We fit liquid-cooled server rooms and need a cable that senses leaking water or water-glycol anywhere along its length and lets our controller report where the leak is.
It lies in drip trays, under raised floors and along rack manifolds, and is changed while the racks run.

1. Supply 20,000 lengths a year, each 5 m. Lengths join end to end. Lead-ins and terminators will be made to suit the ends you choose.
2. Alarm when 30 mm of cable is wetted, whichever way up it lies. Give no alarm on a dry steel tray. Work again once wiped dry.
3. Our controller needs two sensing conductors of 13 ohm/m ±10%, each with its own insulated return. It supplies up to 24 V and 10 mA.
4. Fit our floor clips: 6.0 ±0.2 mm across.
5. The ends must pass through 26 mm holes in floor panels. No more than 200 mm may go unsensed at a joint.
6. Join and part by hand, without tools or loose pieces, and only one way round.
7. Cable and joints must hold a 250 N pull when someone drags a run.
8. A joint must work for a day under 20 mm of water or coolant, between -10 and 65 °C.
9. Rigid plastics: UL 94 V-0.
10. Each length carries a marking area of at least 20 x 12 mm, added after test. Coolant lifts adhesives, so use none.
11. Pack in a 300 x 300 x 50 mm carton.
12. Aim for a factory cost of 40 euros a length.
13. The maker moulds plastics and forms small metal parts, with bench assembly. It has no cable-making line, and its moulds cannot unscrew a threaded core.

# The design

**What the brief comes down to**

The hard cases are a dragged run, a joint lying in a puddle and a bare steel tray. I design for a 310 N pull, about a quarter above the 250 N asked. Current is tiny, so contacts and return wires are sized by handling, not heating.

**Sensing on wet floors, staying quiet on dry steel**

1. *A round ribbed rope.* Two bare sensing wires twisted together would both touch a steel tray and alarm dry. A flat tape would sense best on one face and would not suit a 6 mm round clip. I choose a 6 mm carrier with six helical ribs and the wires in its grooves.

2. *Wire depth and lay.* The sensing wires have 0.9 mm conductive jackets centred 2.3 mm from the axis. Their tops reach 2.75 mm and the ribs 3.0 mm, so they sit 0.25 mm below the ribs. They lie opposite each other with an 18 mm lay. Each therefore faces the floor once in every 18 mm, inside the 30 mm wetted length. Two 1.1 mm insulated wires are the returns.

3. *Buy the rope.* The maker has no cable line, and the cost aim does not allow for one. The rope comes on reels and is cut to length.

**Getting 310 N past the solder joints**

4. *A knotted cord carries the pull.* The four conductors, two 26 AWG and two 30 AWG, total about 0.36 mm². Alone they would see 310 / 0.36 = 860 MPa and break. The rope's 1.5 mm polyester centre cord sees 310 / 1.77 = 175 MPa. A 4.4 mm knot at each end is cast in epoxy and bears on it at 310 / 13.4 = 23 MPa.

5. *Resin cups.* Each housing ends in a cup. Two 5 x 1.4 mm windows let the resin form studs through its wall. If the bond failed, the studs alone would see 310 / 14 = 22 MPa in shear. The resin, not yet named, must carry both stresses at 65 °C. The wires make three quarters of a turn round the knot, which leaves slack at the solder.

6. *Moulded boots.* TPE boots cover the cups and grip the rope's grooves for 43 mm at the pin end and 37 mm at the socket end, at least two full lays. They share the pull and ease the bend, but the cord is sized without them.

**A joint closed by hand and kept dry**

7. *A screwed ring.* A push fit would rely on contact drag: eight spring leaves x 1.4 N x 0.3 friction is about 3 N. A captive ring takes the full pull instead. It closes in about one turn. The 3.5 mm lead gives an angle of 3.9° at 16.5 mm mean diameter, so it locks itself at a friction of 0.1.

8. *Thread in three lengths.* A continuous inside thread would need an unscrewing core. Three 54° lengths, with open gaps behind them, come off a straight-pull core. Three lips between the gaps pull on the socket housing's shoulder. The lips govern: 310 N x 1.6 mm over a section modulus of 17.9 mm³ is 28 MPa if shared evenly. The sharp root, hand preload and hot, wet nylon are still to be worked in.

9. *One seal, one stop.* The socket's nose squeezes a 1.5 mm O-ring by 0.35 mm, or 23%. The shroud's rim then stops on the shoulder, so the squeeze does not depend on hand torque. The O-ring also keeps the thread loaded.

10. *One way round.* A 1.6 mm key enters a slot 1.7 mm wide at its bottom. The pin tips sit 1.5 mm inside the shroud's rim.

11. *Contacts.* Four 1.57 mm brass pins stand on a 3 mm radius. Each enters a phosphor bronze socket whose two leaves are 1.03 mm apart, spreading each by 0.27 mm. I estimate 1.4 N a leaf, to be tested. Both contacts are tin plated.

12. *Diameter.* The ring is 23 mm over its grips and the pin housing's collar 22.5 mm, so both pass the 26 mm hole.

**Marking and packing**

13. *Label.* A 0.25 mm PET flag has a strap that wraps the rope and catches in a slot. It needs no adhesive and goes on after the ends are finished.

14. *Coil.* At a mean radius near 80 mm, 5 m makes about ten turns. Two nylon bands hold them.

**How each piece is made**

- Pin and socket housings: moulded in PA6-GF30 V0, split along the axis, with a core from each end. The thread, grooves and windows release at the split.
- Coupling ring and keeper: the same nylon, straight pull.
- Pins, 80,000 a year: cold headed, slotted, knurled and plated. This wastes little brass.
- Sockets, 80,000 a year: progressive die from 0.3 mm strip, with 0.6 mm inside bends.
- Socket seal: moulded silicone, straight pull. It dams the resin.
- Boots: moulded over the potted ends. The moulds shut on the collar and on the keeper's flange.
- Label: cut on a steel-rule die.
- Bought: rope, 12.7 mm lengths of shrink tube, 9 x 1.5 EPDM O-ring, epoxy, solder and ties.

**Order of assembly**

1. Test and cut the rope, then shrink a band near each end.
2. Free the wires, trim the carrier, knot the cord and strip the wire ends.
3. Thread the seal on one end's wires. Solder on the sockets there and the pins at the other end.
4. Press the pins into their housing and fit the O-ring.
5. Slide ring and keeper onto the socket housing from behind. Press in the seal with its sockets.
6. Turn each housing three quarters of a turn to wind up the slack. Push the carrier 3 mm into the cup and check each path.
7. Tape the windows, stand the ends face down, pour the resin and let it set.
8. Remove the tape and mould the boots.
9. Test dry and wet, then dry the rope. Fit the label, coil and tie.

**Check against the brief**

| Need | Verdict |
|---|---|
| 1. 5 m, 20,000 a year, joining end to end | Length and mating met by layout; bench hours for 20,000 a year to be worked out |
| 2. 30 mm wetted, dry tray, reuse | To be tested; both wires face the floor within 18 mm, and nothing swells or latches |
| 3. Controller | Two sensing wires and two returns provided; 13 ohm/m to be tested on each reel |
| 4. 6.0 mm clips | Met at 6.0 mm nominal; tolerance checked on each reel |
| 5. 26 mm hole; 200 mm unsensed | Hole met: 23 mm. 200 mm not shown: boot tails are 155 mm apart but hold the rope at least 2.3 mm off a flat floor; work out where it lands, and slim the tails if that exceeds 200 mm |
| 6. Hand joint | Met: captive ring, about one turn, one key |
| 7. 250 N | To be tested; cord, resin and lips still lack a proven strength at 310 N |
| 8. Submerged joint, temperature | To be tested |
| 9. V-0 | V-0 nylon chosen; rating to be confirmed at the thinnest walls, about 0.65 mm, and for the epoxy |
| 10. Marking area | Met: about 22 x 14 mm clear beyond the strap's head |
| 11. Carton | Met: about 250 x 240 x 32 mm with the ends lying outside the coil |
| 12. 40 euros | Not costed, and must be before release; bought rope, straight-pull ring and stamped sockets serve it |
| 13. Maker's limits | Met: no cable-making, no unscrewing core |

**Weak spots still open**

- A knot weakens a cord, so the cord is the first thing to pull to destruction. It can halve the strength, so the cord must break above 620 N unknotted, and not outstretch the wires, or be made thicker.
- A leak wholly under a joint goes unsensed until it spreads past a boot.
- An unmated socket end has open cavities and must be kept dry. Only its solder joints are potted. It needs a tethered cap, which isn't in the model yet.
- The ring has no click. The user feels only the torque rise at the stop. The pin housing needs a line that shows a half-closed ring; none is drawn.

design.py (build123d, millimetres) builds the pieces and their assembly, and ends with product, the parts list, where each made piece names the folder of its shop programs. Its other words: bodies: what moves as one, the first standing still; joins: how the copies of a body hold; joints: a tree, each at 0 in the pose drawn; flexible: thin and springy; cables: drawn only; order: each copy with the way it comes from, and how far; show: about six seconds of the product at work; in_place: wound, tied or threaded where it sits; yearly: how many are made in a year; spec: the ratings, loads, sizes and flows of such a product; tools: tool points with their payload.

FILE: design.py
"""Locating leak detection cable: 5 m of four-wire sensing rope, coiled and tied, with a pin end and a socket end."""
from itertools import accumulate, pairwise
from math import asin, cos, degrees, exp, radians, sin, tan

from build123d import *


# Rope: extruded and stranded cable, bought off the reel; a ribbed carrier with four wires in its grooves, left-hand lay
ROPE_D, CORE_D, LAY, RIBS, RIB_D = 6, 3.8, 18, 6, 2.2
CORD_D, KNOT_D = 1.5, 4.4
BLUE, YELLOW, BLACK = "#1668d8 plastic", "#ffd92e plastic", "#2b2b2d plastic"
WIRES = [  # diameter, lay radius, groove and contact angle, finish
    (1.1, 2.45, 15, 90, YELLOW),  # 1: signal, 26 AWG copper
    (0.9, 2.3, 75, 180, BLACK),
    (0.9, 2.3, 255, 0, BLACK),  # 3: sensing
    (1.1, 2.45, 195, 270, YELLOW),  # 4: continuity, 26 AWG copper
]

COIL_R, OVAL, BUNDLE_R, SWELL, TURNS = 78, 4, 10, 2.5, 10
TIES, TIE_W, TIE_T = (37, 225), 3, 0.5
FIRST_SEAT, PAST_TIE, PEEL = 44, 3, 70  # degrees: the first turn's place round the bundle; where and how steeply the ends leave
RISE = 0.2  # the socket end climbs over the next turn
STEP = LAY / 3
LOOP_TURN, LOOP_AT, LOOP_ARC, LOOP_OUT = 8, 198, 16, 5

CONTACT_R, PIN_D, PIN_OUT, PIN_TIP_R = 3, 1.57, 10.5, 0.7
SHROUD_D, SHROUD_L, SHROUD_BORE, LEAD_IN, NOSE_D, NOSE_L = 15.2, 12, 11.7, 0.6, 11.5, 11.8
KEY_W, KEYWAY_W, KEY_R, PLAY, DRAFT = 1.6, 1.7, 6.6, 0.2, 0.55
SLOPE = tan(radians(DRAFT))
THREAD_D, LEAD, THREAD_AT, THREAD_TURNS, THREAD_ROOT, THREAD_CREST = 17.2, 3.5, 1.7, 2.25, 1.9, 1
O_RING_BORE, O_RING_CORD, SQUEEZE = 9, 1.5, 0.35  # the mating nose's rim presses it: it seals the joint, and its spring keeps the ring tight

# Both housings end in a cup, which stands mouth up to be filled with resin; z runs toward the mating face
CUP_REAR, ROPE_END, KNOT_AT, SLACK_R = -18.5, -15.5, -9.5, 3.6  # the rim; the carrier's end; the knot; the wires' slack round it
GROOVES, GROOVE_W, GROOVE_DEEP = (-11.6, -14.6), 1.4, 0.4  # outside, for the boot
WINDOW_W = 5  # two windows in the rear groove key the resin to the housing; tape shuts them until it has set
GLUE = 0.05  # bond line round the cord

# Pin housing: z = 0 at the collar's face
COLLAR_D, COLLAR_T, FLUTES, FLUTE_R, FLUTE_DEEP, BRIDGE = 22.5, 2.5, 8, 10, 0.6, (1.8, 1.2)
PIPS, PIP_W, PIP_H, PIP_AT = 4, 1, 0.15, 11
PIN_BARREL_D, PIN_CUP_D, PIN_FLOOR = 16, 12.8, -3.5
SEAT = SHROUD_L - NOSE_L - O_RING_CORD + SQUEEZE  # the shroud's floor

# Socket housing: z = 0 at the shoulder's face
SHOULDER_T, FACE_D, FACE_DEEP, ENTRY_D, ENTRY_T, CENTRE_HOLE, NOTCH = 2.5, 9.4, 0.3, 2.2, 0.8, (1.4, 3), (1.2, 0.5)
JOURNAL_D, SOCKET_BARREL_D, SOCKET_CUP_D, SOCKET_FLOOR = 13, 12.2, 9.6, -1.3
CAVITY_W, CAVITY_IN, CAVITY_OUT = 3.3, (1.45, 1.25), (1.35, 0.7)  # reach from the pin's axis and corner radius, inward and outward
SEAL_D, SEAL_T, SEAL_GRIP = 9.8, 3, 0.1  # silicone disc round the sockets' barrels: the resin stands on it

# Coupling ring, and the keeper behind it, on whose flange the boot's mould shuts: z as in the socket housing
RING_D, RING_BODY_D, RING_BORE, RING_FRONT, GRIPS, GRIP_W, GRIP_L = 23, 21, 17.6, 8.5, 10, 1.8, 12
LIP_D, LIP_T, LUGS, LUG_ARC, LUG_AT = 13.3, 2, 3, 54, 4.4  # three lengths of thread with three lips between them
LUG_BORE, RAMP_R, RAMP_DEEP = 15.8, 2, 0.3  # the thread's crest clears the shroud's pips, and its ends ride over them
SHUT_OFF, OVERRUN = 3, 10  # degrees: the lean of the gaps between the lips; thread drawn past each end, and trimmed
RING_REAR = -SHOULDER_T - PLAY - LIP_T
KEEPER_AT, KEEPER_D, KEEPER_T, KEEPER_BORE, KEEPER_SEAT = RING_REAR - 2 * PLAY, 19.8, 1.5, 12.35, 3
KEEPER_HUB = [(16.2, 0), (15.4, 2.5), (13.8, 3.5)]  # diameter, and depth under the boot

# Pin: z as in the pin housing; a knurled shank and a flange shut its hole, and a slotted solder cup takes either wire
SHANK_D, FLANGE_D, FLANGE_T, TAIL_D, TAIL_L, TAIL_BORE, TAIL_DEEP, TAIL_SLOT = 1.8, 2.8, 1, 1.8, 3, 1, 2.2, 0.4
PIN_END, PIN_HOLE_D = PIN_FLOOR - FLANGE_T - TAIL_L, SHANK_D - 0.02

# Socket: z = 0 where its channel stands on the seal; a number is a straight, a pair a bend (degrees, inside radius)
STRIP, WEB_W, WEB_Y, WALL_H, LEAF_W, TIP_W = 0.3, 0.8, -1, 1.5, 1.4, 1
SOCKET_L, MOUTH_L, CHANNEL_L, LINK_L, BARREL_L = 11.8, 1.4, 4.3, 1, 4.5
FOLD, TROUGH, BARREL = ((angle, 0.6) for angle in (90, 72, 200))
CHANNEL, MOUTH = [FOLD, WALL_H], [FOLD, 0.7, FOLD, 0.35]
LEAF = [0.5, (6.5, 0.6), 4.2, (-32, 0.6), 0.6]  # the die sizes the gap to 1.03; the pin spreads each leaf by 0.27, with 1.4 N
BARREL_Y, SOCKET_END = WEB_Y + BARREL[1], SOCKET_FLOOR - LINK_L - BARREL_L

# Boots: moulded over the potted ends; corners of the outside as (diameter, depth from the mouth, blend radius)
PIN_BOOT = [(20, 0), (19, 17, 6), (11.2, 23, 8), (10.6, 72, 1)]
SOCKET_BOOT = [(KEEPER_D, 0), (18.8, 3.5, 2), (16.4, 5.5, 3), (16, 12.5, 3), (11.4, 16.5, 6), (10.6, 61.5, 1)]
PIN_BOOT_AT, SOCKET_BOOT_AT = -COLLAR_T, KEEPER_AT - KEEPER_T
PIN_BOOT_END, SOCKET_BOOT_END = PIN_BOOT_AT - PIN_BOOT[-1][1], SOCKET_BOOT_AT - SOCKET_BOOT[-1][1]
BAND_D, BAND_L = 7, 12.7  # a band behind each cup stops the wires unwinding

FILM, FLAG_W, STRAP_W, SLOT_W, SLOT_L, TONGUE_W, HEAD_W, NECK_R, CLIMB, DROOP = 0.25, 14, 8, 5, 3, 4.6, 6, 0.5, 25, 40
SLOT_AT = STRAP_W - SLOT_W / 2
NECK = 90 - degrees(asin((NECK_R + FILM / 2) / (ROPE_D / 2 + NECK_R + FILM)))
FLAG_ROOT = (ROPE_D / 2 + NECK_R + FILM) * sin(radians(NECK))
STRAP = [(NECK, NECK_R), (-NECK - 180 - CLIMB, ROPE_D / 2), 4.5]
TONGUE, HEAD, FLAG = [3, (CLIMB - 3, NECK_R), 0.5], [6], [7, (-28, 40), 7]


def lying(at, heading, dip):
    """A place on the floor whose z axis points along a connector."""
    way = Vector(cos(radians(heading)), sin(radians(heading)), -tan(radians(dip)))
    return Plane(at, x_dir=Vector(0, 0, 1).cross(way), z_dir=way).location


ROLL = 45
PIN_SIDE = lying((24.5, -131.5, 11.15), -33.5, 4) * Rot(0, 0, -ROLL)
LABEL_SIDE = lying((-47.5, -81.5, 17), -47, 0)
SOCKET_SIDE = lying((137.5, -33.5, 11.8), -58, 4.5) * Rot(0, 0, ROLL)
PIN_WAY, PIN_BACK, SOCKET_WAY, SOCKET_BACK = (tuple(Plane(side).z_dir * sign) for side in (PIN_SIDE, SOCKET_SIDE) for sign in (1, -1))
CONTACTS, MIRRORED = ([Rot(0, 0, hand * (angle - 90)) * Pos(0, CONTACT_R) for *_, angle, _ in WIRES] for hand in (1, -1))


def turned(corners):
    """Revolves an outline of (diameter, z) or (diameter, z, blend radius) about Z."""
    with BuildPart() as body:
        with BuildSketch(Plane.XZ) as outline:
            Polygon(*[(d / 2, z) for d, z, *_ in corners], align=None)
            for d, z, *blend in corners:
                if blend:
                    fillet(outline.vertices().sort_by_distance((d / 2, z))[0], *blend)
        revolve(axis=Axis.Z)
    return body.part


def bent(start, heading, moves, t):
    """The edge view of a strip of thickness t whose middle follows straights and bends."""
    at, way = Vector(start), Vector(1, 0).rotate(Axis.Z, heading)
    with BuildSketch() as view:
        with BuildLine():
            for move in moves:
                run = JernArc(at, way, move[1] + t / 2, move[0]) if isinstance(move, tuple) else Line(at, at + way * move)
                at, way = run @ 1, run % 1
        trace(line_width=t)
    return view.sketch


def ridge(root_d, crest_d, z, turns):
    """A length of the right-hand coupling thread, from the X axis at height z."""
    sunk = root_d + (root_d - crest_d) / 10
    with BuildPart() as thread:
        with BuildSketch(Plane.XZ):
            Polygon((sunk / 2, -THREAD_ROOT / 2), (crest_d / 2, -THREAD_CREST / 2), (crest_d / 2, THREAD_CREST / 2), (sunk / 2, THREAD_ROOT / 2), align=None)
        sweep(path=Edge.make_helix(LEAD, LEAD * turns, root_d / 2), is_frenet=True)
    return Pos(0, 0, z) * thread.part


def grooved(d):
    """Corners of a barrel's grooves and rim, going back."""
    root = d - 2 * GROOVE_DEEP
    return [c for z in GROOVES for c in ((d, z + 0.3), (root, z), (root, z - GROOVE_W), (d, z - GROOVE_W - 0.1))] + [(d, CUP_REAR + 0.4), (d - 0.6, CUP_REAR)]


def cup(d, floor):
    """Corners of a cup's inside, from its rim to the middle of its floor."""
    return [(d, CUP_REAR), (d - 2 * SLOPE * (floor - CUP_REAR), floor), (0, floor)]


def windows(barrel_d):
    """The room that the two windows take, across the cup along Y."""
    with BuildPart() as room:
        with BuildSketch(Plane.XY.offset(GROOVES[-1])):
            Rectangle(WINDOW_W, barrel_d)
            Circle(barrel_d / 2 - GROOVE_DEEP, mode=Mode.INTERSECT)
        extrude(amount=-GROOVE_W)
    return room.part


def make_pin_housing():
    mouth_d = SHROUD_BORE + 2 * SLOPE * (SHROUD_L - LEAD_IN - SEAT)
    with BuildPart() as housing:
        add(turned([(0, SEAT), (SHROUD_BORE, SEAT), (mouth_d, SHROUD_L - LEAD_IN), (mouth_d + 2 * LEAD_IN, SHROUD_L),  # bore and lead-in
                    (SHROUD_D, SHROUD_L, 0.4), (SHROUD_D, 0, 0.5),  # shroud
                    (COLLAR_D, -0.2, 0.4), (COLLAR_D, -COLLAR_T, 0.3),  # collar: the boot's mould shuts on its rear face
                    (PIN_BARREL_D, -COLLAR_T), *grooved(PIN_BARREL_D), *cup(PIN_CUP_D, PIN_FLOOR)]))
        add(windows(PIN_BARREL_D), mode=Mode.SUBTRACT)
        with BuildSketch():  # flutes
            with PolarLocations(COLLAR_D / 2 + FLUTE_R - FLUTE_DEEP, FLUTES, 180 / FLUTES):
                Circle(FLUTE_R)
        extrude(amount=-COLLAR_T, mode=Mode.SUBTRACT)
        for turn in (k * THREAD_TURNS / 3 for k in range(3)):
            add(ridge(SHROUD_D, THREAD_D, THREAD_AT + turn * LEAD, THREAD_TURNS / 3).rotate(Axis.Z, 180 + 360 * turn))
        with Locations((-SHROUD_D / 2, 0, THREAD_AT + LEAD / 2)):  # bridge across the thread's last turn; the ring is tight before it
            Box(*BRIDGE, LEAD)
        with Locations((0, 0, PIP_AT)), PolarLocations(SHROUD_D / 2, PIPS):
            Box(2 * PIP_H, PIP_W, PIP_W)
        with BuildSketch():  # keyway
            Rectangle(KEYWAY_W, KEY_R + 0.1, align=(Align.CENTER, Align.MIN))
        extrude(amount=SHROUD_L, taper=-DRAFT, mode=Mode.SUBTRACT)
        with BuildSketch(Plane.XZ):  # the keyway's lead-in
            with Locations((0, SHROUD_L)):
                Trapezoid(KEYWAY_W + 2 * LEAD_IN, LEAD_IN, 45, rotation=180, align=(Align.CENTER, Align.MIN))
        extrude(amount=-KEY_R - PLAY, mode=Mode.SUBTRACT)
        with Locations((0, 0, SEAT)), Locations(CONTACTS):
            Hole(PIN_HOLE_D / 2, SEAT - PIN_FLOOR)
    return housing.part


def make_socket_housing():
    face = NOSE_L - FACE_DEEP
    with BuildSketch() as cavity:
        with Locations((0, -CAVITY_IN[0])):
            Rectangle(CAVITY_W, CAVITY_IN[0] + CAVITY_OUT[0], align=(Align.CENTER, Align.MIN))
        for end, (_, radius) in ((0, CAVITY_IN), (-1, CAVITY_OUT)):
            fillet(cavity.vertices().group_by(Axis.Y)[end], radius)
    with BuildPart() as housing:
        add(turned([(0, face), (FACE_D - 0.4, face), (FACE_D, NOSE_L), (NOSE_D, NOSE_L, 0.3), (NOSE_D, 0),  # nose, with a rim for the O-ring
                    (SHROUD_D, -0.05), (SHROUD_D, -SHOULDER_T + 0.05),  # shoulder: the shroud bottoms on it, the ring pulls behind it
                    (JOURNAL_D, -SHOULDER_T), (JOURNAL_D, KEEPER_AT),  # journal: the keeper stands against its end
                    (SOCKET_BARREL_D, KEEPER_AT), *grooved(SOCKET_BARREL_D), *cup(SOCKET_CUP_D, SOCKET_FLOOR)]))
        add(windows(SOCKET_BARREL_D), mode=Mode.SUBTRACT)
        with BuildSketch(Plane.YZ):  # key
            Polygon((NOSE_D / 2 - 0.5, -1), (KEY_R, -1), (KEY_R, NOSE_L - 1.2), (NOSE_D / 2 - 0.5, NOSE_L - 0.3), align=None)
        extrude(amount=KEY_W / 2, both=True)
        with BuildSketch(Plane.XY.offset(face - ENTRY_T)):
            with Locations(CONTACTS):
                add(cavity.sketch)
        extrude(amount=SOCKET_FLOOR - face + ENTRY_T, taper=-DRAFT, mode=Mode.SUBTRACT)
        with Locations((0, 0, face)):
            Hole(CENTRE_HOLE[0] / 2, CENTRE_HOLE[1])
            with Locations(CONTACTS):
                CounterSinkHole(ENTRY_D / 2, ENTRY_D / 2 + 0.2, ENTRY_T, 60)
            with PolarLocations(FACE_D / 2 - 0.3, 1, 225):  # index notch
                Box(NOTCH[0], *NOTCH, align=(Align.MAX, Align.CENTER, Align.MAX), mode=Mode.SUBTRACT)
    return housing.part


def lug_place(lug):
    """Where a length of the ring's thread starts."""
    return Rot(0, 0, lug * 360 / LUGS) * Pos(0, 0, LUG_AT + lug * LEAD / LUGS)


def lug_room():
    """A wedge from a length of thread back between two lips; the mould's halves shut on each other along its leaning sides."""
    length = RING_FRONT - RING_REAR
    with BuildPart() as room:
        with BuildSketch(Plane.XY.offset(-length)):
            Polygon(polar(LIP_D / 2, 0, 0), polar(RING_D, 0, 0), polar(RING_D, LUG_ARC, 0), polar(LIP_D / 2, LUG_ARC, 0), align=None)
            offset(amount=length * tan(radians(SHUT_OFF)), kind=Kind.INTERSECTION)
        extrude(amount=length + LEAD, taper=SHUT_OFF)
    return room.part


def make_coupling_ring():
    lip, room = RING_REAR + LIP_T, lug_room()
    thread = ridge(RING_BORE, SHROUD_D + 2 * PLAY, -LEAD * OVERRUN / 360, (LUG_ARC + 2 * OVERRUN) / 360).rotate(Axis.Z, -OVERRUN) & room
    with BuildPart() as ring:
        add(turned([(LIP_D, RING_REAR), (RING_BODY_D, RING_REAR), (RING_BODY_D - 0.4, RING_FRONT, 0.9), (RING_BORE + 0.1, RING_FRONT, 0.3),
                    (RING_BORE - 0.15, lip), (LIP_D, lip)]))
        with BuildPart(mode=Mode.PRIVATE) as grip:
            with BuildSketch():
                Rectangle(RING_D - RING_BODY_D, GRIP_W)
            extrude(amount=GRIP_L, taper=DRAFT)
            fillet(grip.faces().sort_by(Axis.X)[-1].edges().sort_by(Axis.Z)[1:], 0.4)
        with Locations((0, 0, RING_REAR)), PolarLocations(RING_BODY_D / 2, GRIPS):
            add(grip.part)
        for place in map(lug_place, range(LUGS)):  # behind each length of thread the flange is open, and the bore has its draft the other way
            z = place.position.Z
            add(turned([(0, RING_REAR), (RING_BORE + 0.3, RING_REAR), (RING_BORE + 0.1, z), (0, z)]) & place * room, mode=Mode.SUBTRACT)
            add(place * thread)
        with BuildSketch():  # the thread's crest, with a ramp at both ends of each length
            Circle(LUG_BORE / 2)
            for end in (0, LUG_ARC):
                with PolarLocations(LUG_BORE / 2 + RAMP_DEEP - RAMP_R, LUGS, end):
                    Circle(RAMP_R)
        extrude(amount=RING_FRONT, mode=Mode.SUBTRACT)
    return ring.part


def keeper_hub():
    return [(d, SOCKET_BOOT_AT - deep) for d, deep in KEEPER_HUB]


def make_ring_keeper():
    return turned([(KEEPER_BORE, KEEPER_AT), (KEEPER_D, KEEPER_AT), (KEEPER_D, SOCKET_BOOT_AT), *keeper_hub(),
                   (KEEPER_BORE + 0.1, keeper_hub()[-1][1]), (KEEPER_BORE, KEEPER_AT - KEEPER_SEAT)])


def pin_outline():
    """Corners of the pin's outside, from its tip to its tail."""
    return [(0, PIN_OUT), (PIN_D, PIN_OUT, PIN_TIP_R), (PIN_D, SEAT), (SHANK_D, SEAT - 0.4), (SHANK_D, PIN_FLOOR),
            (FLANGE_D, PIN_FLOOR), (FLANGE_D, PIN_FLOOR - FLANGE_T), (TAIL_D, PIN_FLOOR - FLANGE_T), (TAIL_D, PIN_END)]


def make_pin():
    with BuildPart() as pin:
        add(turned([*pin_outline(), (0, PIN_END)]))
        with BuildSketch(Plane.XY.offset(PIN_END)):  # solder cup; its slot vents it and shows the joint
            Circle(TAIL_BORE / 2)
            Rectangle(FLANGE_D, TAIL_SLOT)
        extrude(amount=TAIL_DEEP, mode=Mode.SUBTRACT)
    return pin.part


def make_socket():
    """A channel whose walls run on as two tapered leaves, and its bottom as a trough to the folded mouth; a short link lets it float on its solder barrel."""
    web = WEB_Y - STRIP / 2
    wall, top = WEB_W / 2 + FOLD[1] + STRIP / 2, WEB_Y + FOLD[1] + WALL_H
    with BuildPart() as socket:
        with BuildSketch(Plane.XZ.offset(-top)):
            add(bent((wall, CHANNEL_L), 90, LEAF, STRIP))
        extrude(amount=LEAF_W, dir=(0, -1, 0))
        tip = socket.part.bounding_box().max.Z
        with BuildSketch(Plane.YZ):  # taper
            Polygon((top, CHANNEL_L + LEAF[0]), (top, tip), (top - LEAF_W + TIP_W, tip), align=None)
        extrude(amount=2 * wall, mode=Mode.SUBTRACT)
        for z, length, moves in ((0, CHANNEL_L, CHANNEL), (0, SOCKET_L, [TROUGH]), (SOCKET_L - MOUTH_L, MOUTH_L, MOUTH), (-LINK_L - BARREL_L, BARREL_L, [BARREL])):
            with BuildSketch(Plane.XY.offset(z)):
                add(bent((WEB_W / 2, web), 0, moves, STRIP))
            extrude(amount=length, dir=(0, 0, 1))
        mirror(about=Plane.YZ)
        with Locations((0, web, SOCKET_L)):
            Box(WEB_W, STRIP, SOCKET_L + LINK_L + BARREL_L, align=(Align.CENTER, Align.CENTER, Align.MAX))
    return socket.part


def barrel(z, length, less=0):
    """The outside of a socket's soldered barrel, from z back."""
    with BuildPart() as solid:
        with BuildSketch(Plane.XY.offset(z)):
            with Locations((0, BARREL_Y)):
                SlotCenterToCenter(WEB_W, 2 * (BARREL[1] + STRIP) - less)
        extrude(amount=-length)
    return solid.part


def make_pin_solder():
    return turned([*pin_outline(), (0, PIN_END)]) - make_pin()


def make_socket_solder():
    """It fills barrel and seam round the wire, and so shuts the barrel."""
    return barrel(-LINK_L, BARREL_L) - make_socket()


def make_socket_seal():
    with BuildPart() as seal:
        add(turned([(0, 0), (SEAL_D - 0.8, 0), (SEAL_D, -0.6), (SEAL_D, -SEAL_T), (0, -SEAL_T)]))
        with Locations(CONTACTS):
            add(barrel(0, SEAL_T, SEAL_GRIP), mode=Mode.SUBTRACT)
    return seal.part


def make_o_ring():
    return Torus((O_RING_BORE + O_RING_CORD) / 2, O_RING_CORD / 2)


def under_boot(barrel_d):
    """Corners of the barrel, band and rope that a boot covers, going back."""
    # The boot also fills the rope's grooves
    return [*grooved(barrel_d), (BAND_D, CUP_REAR), (BAND_D, CUP_REAR - BAND_L), (ROPE_D, CUP_REAR - BAND_L)]


def under_pin_boot():
    return [(PIN_BARREL_D, PIN_BOOT_AT), *under_boot(PIN_BARREL_D)]


def under_socket_boot():
    return [*keeper_hub(), (SOCKET_BARREL_D, keeper_hub()[-1][1]), *under_boot(SOCKET_BARREL_D)]


def boot(outside, mouth, inside):
    return turned([*[(d, mouth - deep, *blend) for d, deep, *blend in outside], (ROPE_D, mouth - outside[-1][1]), *inside[::-1]])


def make_pin_boot():
    return boot(PIN_BOOT, PIN_BOOT_AT, under_pin_boot())


def make_socket_boot():
    return boot(SOCKET_BOOT, SOCKET_BOOT_AT, under_socket_boot())


def make_shrink_band():
    with BuildPart() as band:
        with BuildSketch():
            Circle(BAND_D / 2)
            Circle(ROPE_D / 2, mode=Mode.SUBTRACT)
        extrude(amount=-BAND_L)
    return band.part


def polar(r, angle, z):
    return Vector(r, 0, z).rotate(Axis.Z, angle)


def along(side, z, r=0, angle=0):
    """A point of a connector, in the product."""
    return (side * Pos(polar(r, angle, z))).position


def sealant(barrel_d, cup_d, floor, tail):
    """Resin from the cup's floor to its rim, round the soldered tails, the knot and the carrier's end."""
    # It also flows round the wires and into the rope's grooves, which it shuts to water
    with BuildPart() as fill:
        add(turned([(0, CUP_REAR), *cup(cup_d, floor)]))
        add(windows(barrel_d))
        with Locations((0, 0, CUP_REAR)):
            Cylinder(ROPE_D / 2, 2 * (ROPE_END - CUP_REAR), mode=Mode.SUBTRACT)
            Cylinder((CORD_D + GLUE) / 2, 2 * (KNOT_AT - CUP_REAR), mode=Mode.SUBTRACT)
        with Locations((0, 0, KNOT_AT)):
            Sphere((KNOT_D + GLUE) / 2, mode=Mode.SUBTRACT)
        with Locations(CONTACTS):
            add(tail, mode=Mode.SUBTRACT)
    return fill.part


def make_pin_sealant():
    return sealant(PIN_BARREL_D, PIN_CUP_D, PIN_FLOOR, turned([*pin_outline(), (0, PIN_END)]))


def make_socket_sealant():
    return sealant(SOCKET_BARREL_D, SOCKET_CUP_D, SOCKET_FLOOR - SEAL_T, barrel(SOCKET_END + BARREL_L, BARREL_L))

def make_label():
    """The rope runs along Z, and the flag leaves it toward -X."""
    strap, tongue, head = (bent((-FLAG_ROOT, 0), 0, moves, FILM) for moves in (STRAP, STRAP + TONGUE, STRAP + TONGUE + HEAD))
    with BuildPart() as label:
        extrude(bent((-FLAG_ROOT, 0), 180, FLAG, FILM), FLAG_W, dir=(0, 0, 1))
        with BuildSketch(Plane.XZ):
            with Locations((-FLAG_ROOT - 1.5 * SLOT_L, SLOT_AT)):
                RectangleRounded(SLOT_L, SLOT_W, 0.5)
        extrude(amount=FILM, both=True, mode=Mode.SUBTRACT)
        extrude(strap, STRAP_W, dir=(0, 0, 1))
        for view, width in ((tongue - strap, TONGUE_W), (head - tongue, HEAD_W)):
            extrude(Pos(0, 0, SLOT_AT) * view, width / 2, both=True)
    return label.part


def make_tie():
    with BuildPart() as tie:
        with BuildSketch():
            RegularPolygon(BUNDLE_R, TURNS)
            inside = offset(amount=ROPE_D / 2)
            offset(amount=TIE_T)
            add(inside, mode=Mode.SUBTRACT)
        extrude(amount=TIE_W / 2, both=True)
    return tie.part


def seat(angle):
    """Where the rope lies round the bundle, so many degrees along the coil."""
    return FIRST_SEAT + (angle - TIES[0]) / TURNS


def coil(angle):
    """The rope's centre, so many degrees along the coil."""
    free = sin(radians(angle - sum(TIES) / 2 + 90)) ** 2
    slack = LOOP_OUT * exp(-((angle - 360 * LOOP_TURN - LOOP_AT) / LOOP_ARC) ** 2)
    r = COIL_R + OVAL * free + BUNDLE_R * cos(radians(seat(angle))) + slack
    return polar(r, angle, TIE_T + ROPE_D / 2 + (BUNDLE_R + SWELL * free) * (1 + sin(radians(seat(angle)))))


def spaced(edge):
    """Points along an edge, a third of a lay apart and an even number of steps."""
    steps = 2 * round(edge.length / STEP / 2)
    return [edge @ (k / steps) for k in range(steps + 1)]


def free_line():
    """Points on the rope's centre, from the tail of the socket boot to the tail of the pin boot."""
    first, last = TIES[0] - PAST_TIE, TIES[1] + PAST_TIE + 360 * (TURNS - 1)
    steps = 2 * round(radians(last - first) * COIL_R / STEP / 2)
    turns = [coil(first + (last - first) * k / steps) for k in range(steps + 1)]
    to_socket = Spline(turns[0], along(SOCKET_SIDE, SOCKET_BOOT_END), tangents=(polar(1, first - PEEL, RISE), SOCKET_WAY))
    to_pin = Spline(turns[-1], along(LABEL_SIDE, STRAP_W / 2), along(PIN_SIDE, PIN_BOOT_END), tangents=(polar(1, last + PEEL, 0), Plane(LABEL_SIDE).z_dir, PIN_WAY))
    return spaced(to_socket)[:0:-1] + turns + spaced(to_pin)[1:]


def make_centre_cord():
    line = free_line()
    start, end = (along(side, KNOT_AT) for side in (SOCKET_SIDE, PIN_SIDE))
    path = Wire([Line(start, line[0]), *[Edge.make_three_point_arc(*line[k:k + 3]) for k in range(0, len(line) - 1, 2)], Line(line[-1], end)])
    with BuildPart() as cord:
        with BuildSketch(Plane(start, z_dir=SOCKET_BACK)):
            Circle(CORD_D / 2)
        sweep(path=path)
        with Locations(SOCKET_SIDE, PIN_SIDE), Locations((0, 0, KNOT_AT)):
            Sphere(KNOT_D / 2)
    return cord.part


def slack(side, hand, groove, contact, r, tail):
    """Points and directions of a wire from the carrier's end, three quarters of a turn round the knot, into its contact's tail."""
    wrap, rise = (groove - contact) % 360, tail - ROPE_END - 3
    turn = [(ROPE_END + 1.5 + rise * k / 6, SLACK_R, groove - wrap * (k + 0.5) / 7) for k in range(7)]
    points = [along(side, z, radius, 90 + hand * (angle - 90)) for z, radius, angle in (*turn, (tail, r, contact), (tail + 2, r, contact))]
    ways = [b - a for a, b in zip(points[:1] + points, points[1:-1])] + [Plane(side).z_dir] * 2
    return list(zip(points, ways))


def rope():
    """The carrier's core and ribs, and the four wires from each socket to its pin."""
    free = free_line()
    line = spaced(Line(along(SOCKET_SIDE, ROPE_END), free[0])) + free[1:-1] + spaced(Line(free[-1], along(PIN_SIDE, ROPE_END)))
    run = [0, *accumulate((b - a).length for a, b in pairwise(line))]
    rate = 360 * round(run[-1] / LAY) / run[-1]
    ways = [(b - a).normalized() for a, b in zip(line[:1] + line, line[1:] + line[-1:])]
    sides = [Vector(0, 0, 1).cross(w).normalized() for w in ways]

    def laid(r, groove):
        """Points and directions of a strand that winds round the rope at radius r."""
        points = []
        for at, way, side, s in zip(line, ways, sides, run):
            a, up = radians(groove - ROLL - rate * s), way.cross(side)
            twist = r * radians(rate) * (0 < s < run[-1])
            points.append((at + (side * cos(a) + up * sin(a)) * r, way + (side * sin(a) - up * cos(a)) * twist))
        return points

    def cable(d, finish, points):
        return {"d": d, "finish": finish, "through": [["frame", [round(v, 2) for v in at], [round(v, 3) for v in way.normalized()]] for at, way in points]}

    cables = [cable(CORE_D, BLUE, laid(0, 0)[::2])]
    cables += [cable(RIB_D, BLUE, laid((ROPE_D - RIB_D) / 2, WIRES[0][2] + (k + 0.5) * 360 / RIBS)) for k in range(RIBS)]
    for d, r, groove, contact, finish in WIRES:
        socket = [(at, -way) for at, way in slack(SOCKET_SIDE, -1, groove, contact, CONTACT_R + BARREL_Y, SOCKET_END)[::-1]]
        cables.append(cable(d, finish, socket + laid(r, groove) + slack(PIN_SIDE, 1, groove, contact, CONTACT_R, PIN_END)))
    return cables


def tie_place(angle):
    return Rot(0, 0, angle) * Pos(COIL_R, 0, TIE_T + ROPE_D / 2 + BUNDLE_R) * Rot(90, 0, seat(angle))


if __name__ == "__main__":
    pin, socket, band, tie = make_pin(), make_socket(), make_shrink_band(), make_tie()
    pin_solder, socket_solder, on_floor = make_pin_solder(), make_socket_solder(), SOCKET_SIDE * Pos(0, 0, SOCKET_FLOOR)
    assembly = Compound(children=[
        Location() * make_centre_cord(),  # Centre cord-1
        PIN_SIDE * make_pin_housing(),  # Pin housing-1
        *[PIN_SIDE * place * pin for place in CONTACTS],  # Pin
        *[PIN_SIDE * place * pin_solder for place in CONTACTS],  # Pin solder
        PIN_SIDE * Pos(0, 0, SEAT + O_RING_CORD / 2) * make_o_ring(),  # O-ring-1
        PIN_SIDE * make_pin_boot(),  # Pin boot-1
        PIN_SIDE * make_pin_sealant(),  # Pin sealant-1
        SOCKET_SIDE * make_socket_housing(),  # Socket housing-1
        *[on_floor * place * socket for place in MIRRORED],  # Socket
        *[on_floor * place * socket_solder for place in MIRRORED],  # Socket solder
        on_floor * make_socket_seal(),  # Socket seal-1
        SOCKET_SIDE * make_coupling_ring(),  # Coupling ring-1
        SOCKET_SIDE * make_ring_keeper(),  # Ring keeper-1
        SOCKET_SIDE * make_socket_boot(),  # Socket boot-1
        SOCKET_SIDE * make_socket_sealant(),  # Socket sealant-1
        *[side * Pos(0, 0, CUP_REAR) * band for side in (PIN_SIDE, SOCKET_SIDE)],  # Shrink band
        LABEL_SIDE * Rot(0, 0, DROOP) * make_label(),  # Label-1
        *[tie_place(angle) * tie for angle in TIES],  # Tie
    ])

PINS, SOCKETS, PIN_SOLDER, SOCKET_SOLDER = ([f"{name}-{k + 1}" for k in range(len(CONTACTS))] for name in ("Pin", "Socket", "Pin solder", "Socket solder"))
NYLON = "PA6-GF30 V0"
product = {
    "name": "Locating leak detection cable, 5 m",
    "yearly": 20000,
    "pieces": {
        "Pin housing": {"folder": "pin_housing", "material": NYLON, "finish": BLACK},
        "Socket housing": {"folder": "socket_housing", "material": NYLON, "finish": BLACK},
        "Coupling ring": {"folder": "coupling_ring", "material": NYLON, "finish": BLACK},
        "Ring keeper": {"folder": "ring_keeper", "material": NYLON, "finish": BLACK},
        "Pin": {"folder": "pin", "material": "brass C260", "finish": "tin"},
        "Socket": {"folder": "socket", "material": "phosphor bronze", "finish": "tin"},
        "Pin boot": {"folder": "pin_boot", "material": "TPE", "finish": BLACK},
        "Socket boot": {"folder": "socket_boot", "material": "TPE", "finish": BLACK},
        "Socket seal": {"folder": "socket_seal", "material": "silicone", "finish": "black rubber"},
        "Label": {"folder": "label", "material": "PET", "finish": "#fff03a plastic", "flexible": True},
        "Centre cord": {"bought": "centre cord of the 6 mm four-wire sensing rope, 5 m off the reel", "material": "PET", "finish": BLUE, "flexible": True},
        "Shrink band": {"bought": "heat-shrink tube 9.5 x 12.7", "material": "LDPE", "finish": BLACK},
        "Pin sealant": {"bought": "two-part epoxy potting resin, 1.7 ml", "material": "resin", "finish": "#c89040 plastic"},
        "Socket sealant": {"bought": "two-part epoxy potting resin, 0.85 ml", "material": "resin", "finish": "#c89040 plastic"},
        "Pin solder": {"bought": "lead-free solder, 0.02 g", "material": "solder", "finish": "tin"},
        "Socket solder": {"bought": "lead-free solder, 0.08 g", "material": "solder", "finish": "tin"},
        "O-ring": {"bought": f"ORING {O_RING_BORE}x{O_RING_CORD}", "material": "rubber EPDM"},
        "Tie": {"bought": "nylon tie band 3 x 0.5", "material": "PA6", "finish": "white plastic", "flexible": True},
    },
    "bodies": {"frame": ["Pin housing-1", "Socket housing-1"], "ring": ["Coupling ring-1"]},
    "joins": [
        *[[contact, solder, "solder"] for contact, solder in zip(PINS + SOCKETS, PIN_SOLDER + SOCKET_SOLDER)],
        *[[copy, "Pin housing-1", "press"] for copy in (*PINS, "O-ring-1")],
        *[[copy, "Socket seal-1", "press"] for copy in (*SOCKETS, "Socket housing-1")],
        *[["Pin sealant-1", copy, "glue"] for copy in ("Pin housing-1", "Centre cord-1", *PINS)],
        *[["Socket sealant-1", copy, "glue"] for copy in ("Socket housing-1", "Centre cord-1", *SOCKETS)],
        # The boots are of a grade that bonds to nylon, and each also keys into the carrier's helical grooves behind its band
        *[["Pin boot-1", copy, "overmould"] for copy in ("Pin housing-1", "Shrink band-1")],
        *[["Socket boot-1", copy, "overmould"] for copy in ("Socket housing-1", "Ring keeper-1", "Shrink band-2")],
    ],
    # The ring turns freely, with 0.6 of end play; on the next length's pin end it is a screw of 3.5 lead
    "joints": [{"name": "couple", "type": "hinge", "on": "frame", "moves": "ring", "at": list(SOCKET_SIDE.position), "axis": SOCKET_WAY}],
    "cables": rope(),
    "spec": {
        "mates": [],
        "swap": {"pull": SOCKET_BACK, "grip": "Coupling ring-1", "release": "couple", "tools": False},
        "volts": 24, "watts": 0.01, "amps": {"Pin-1": 0.01, "Socket-1": 0.01}, "grams": 250,  # volts and amps at most; the watts are the rope's own loss; the rope weighs 210 g
        "loads": [{"on": "Coupling ring-1", "newtons": 310, "way": SOCKET_WAY}, {"on": "Pin housing-1", "newtons": 310, "way": PIN_WAY}],
    },
    "order": [
        {"put": ["Centre cord-1"], "in_place": "wound"},
        {"put": ["Shrink band-1"], "from": PIN_WAY, "travel": 30},
        {"put": ["Shrink band-2"], "from": SOCKET_WAY, "travel": 30},
        # The wires are soldered into the loose contacts; each end goes on with them, is turned to wind up their slack, and takes the rope's end
        {"group": "pin end", "steps": [
            {"put": PINS},
            {"put": PIN_SOLDER, "from": PIN_BACK, "travel": 5},
            {"put": ["Pin housing-1"], "from": PIN_WAY, "travel": 30},  # a slotted punch backs the pins' flanges
            {"put": ["O-ring-1"], "from": PIN_WAY, "travel": 15}]},
        {"put": ["@pin end"], "from": PIN_WAY, "travel": 20},
        {"group": "plug", "steps": [
            {"put": ["Socket housing-1"]},
            {"put": ["Coupling ring-1"], "from": SOCKET_BACK, "travel": 30},
            {"put": ["Ring keeper-1"], "from": SOCKET_BACK, "travel": 20}]},
        {"group": "socket end", "steps": [
            {"put": SOCKETS},
            {"put": SOCKET_SOLDER, "from": SOCKET_BACK, "travel": 5},
            {"put": ["Socket seal-1"], "from": SOCKET_BACK, "travel": 10},  # it was threaded on the wires
            {"put": ["@plug"], "from": SOCKET_WAY, "travel": 30}]},  # a slotted tube backs the seal
        {"put": ["@socket end"], "from": SOCKET_WAY, "travel": 20},
        {"put": ["Pin sealant-1", "Socket sealant-1"], "in_place": "poured"},  # each end stands face down
        {"put": ["Pin boot-1", "Socket boot-1"], "in_place": "poured"},  # injected round each end, once its resin has set
        {"put": ["Label-1"], "in_place": "wound"},
        {"put": ["Tie-1", "Tie-2"], "in_place": "tied"},
    ],
    "show": [{"move": {"couple": 540}, "seconds": 3}, {"move": {"couple": 0}, "seconds": 3}],
}
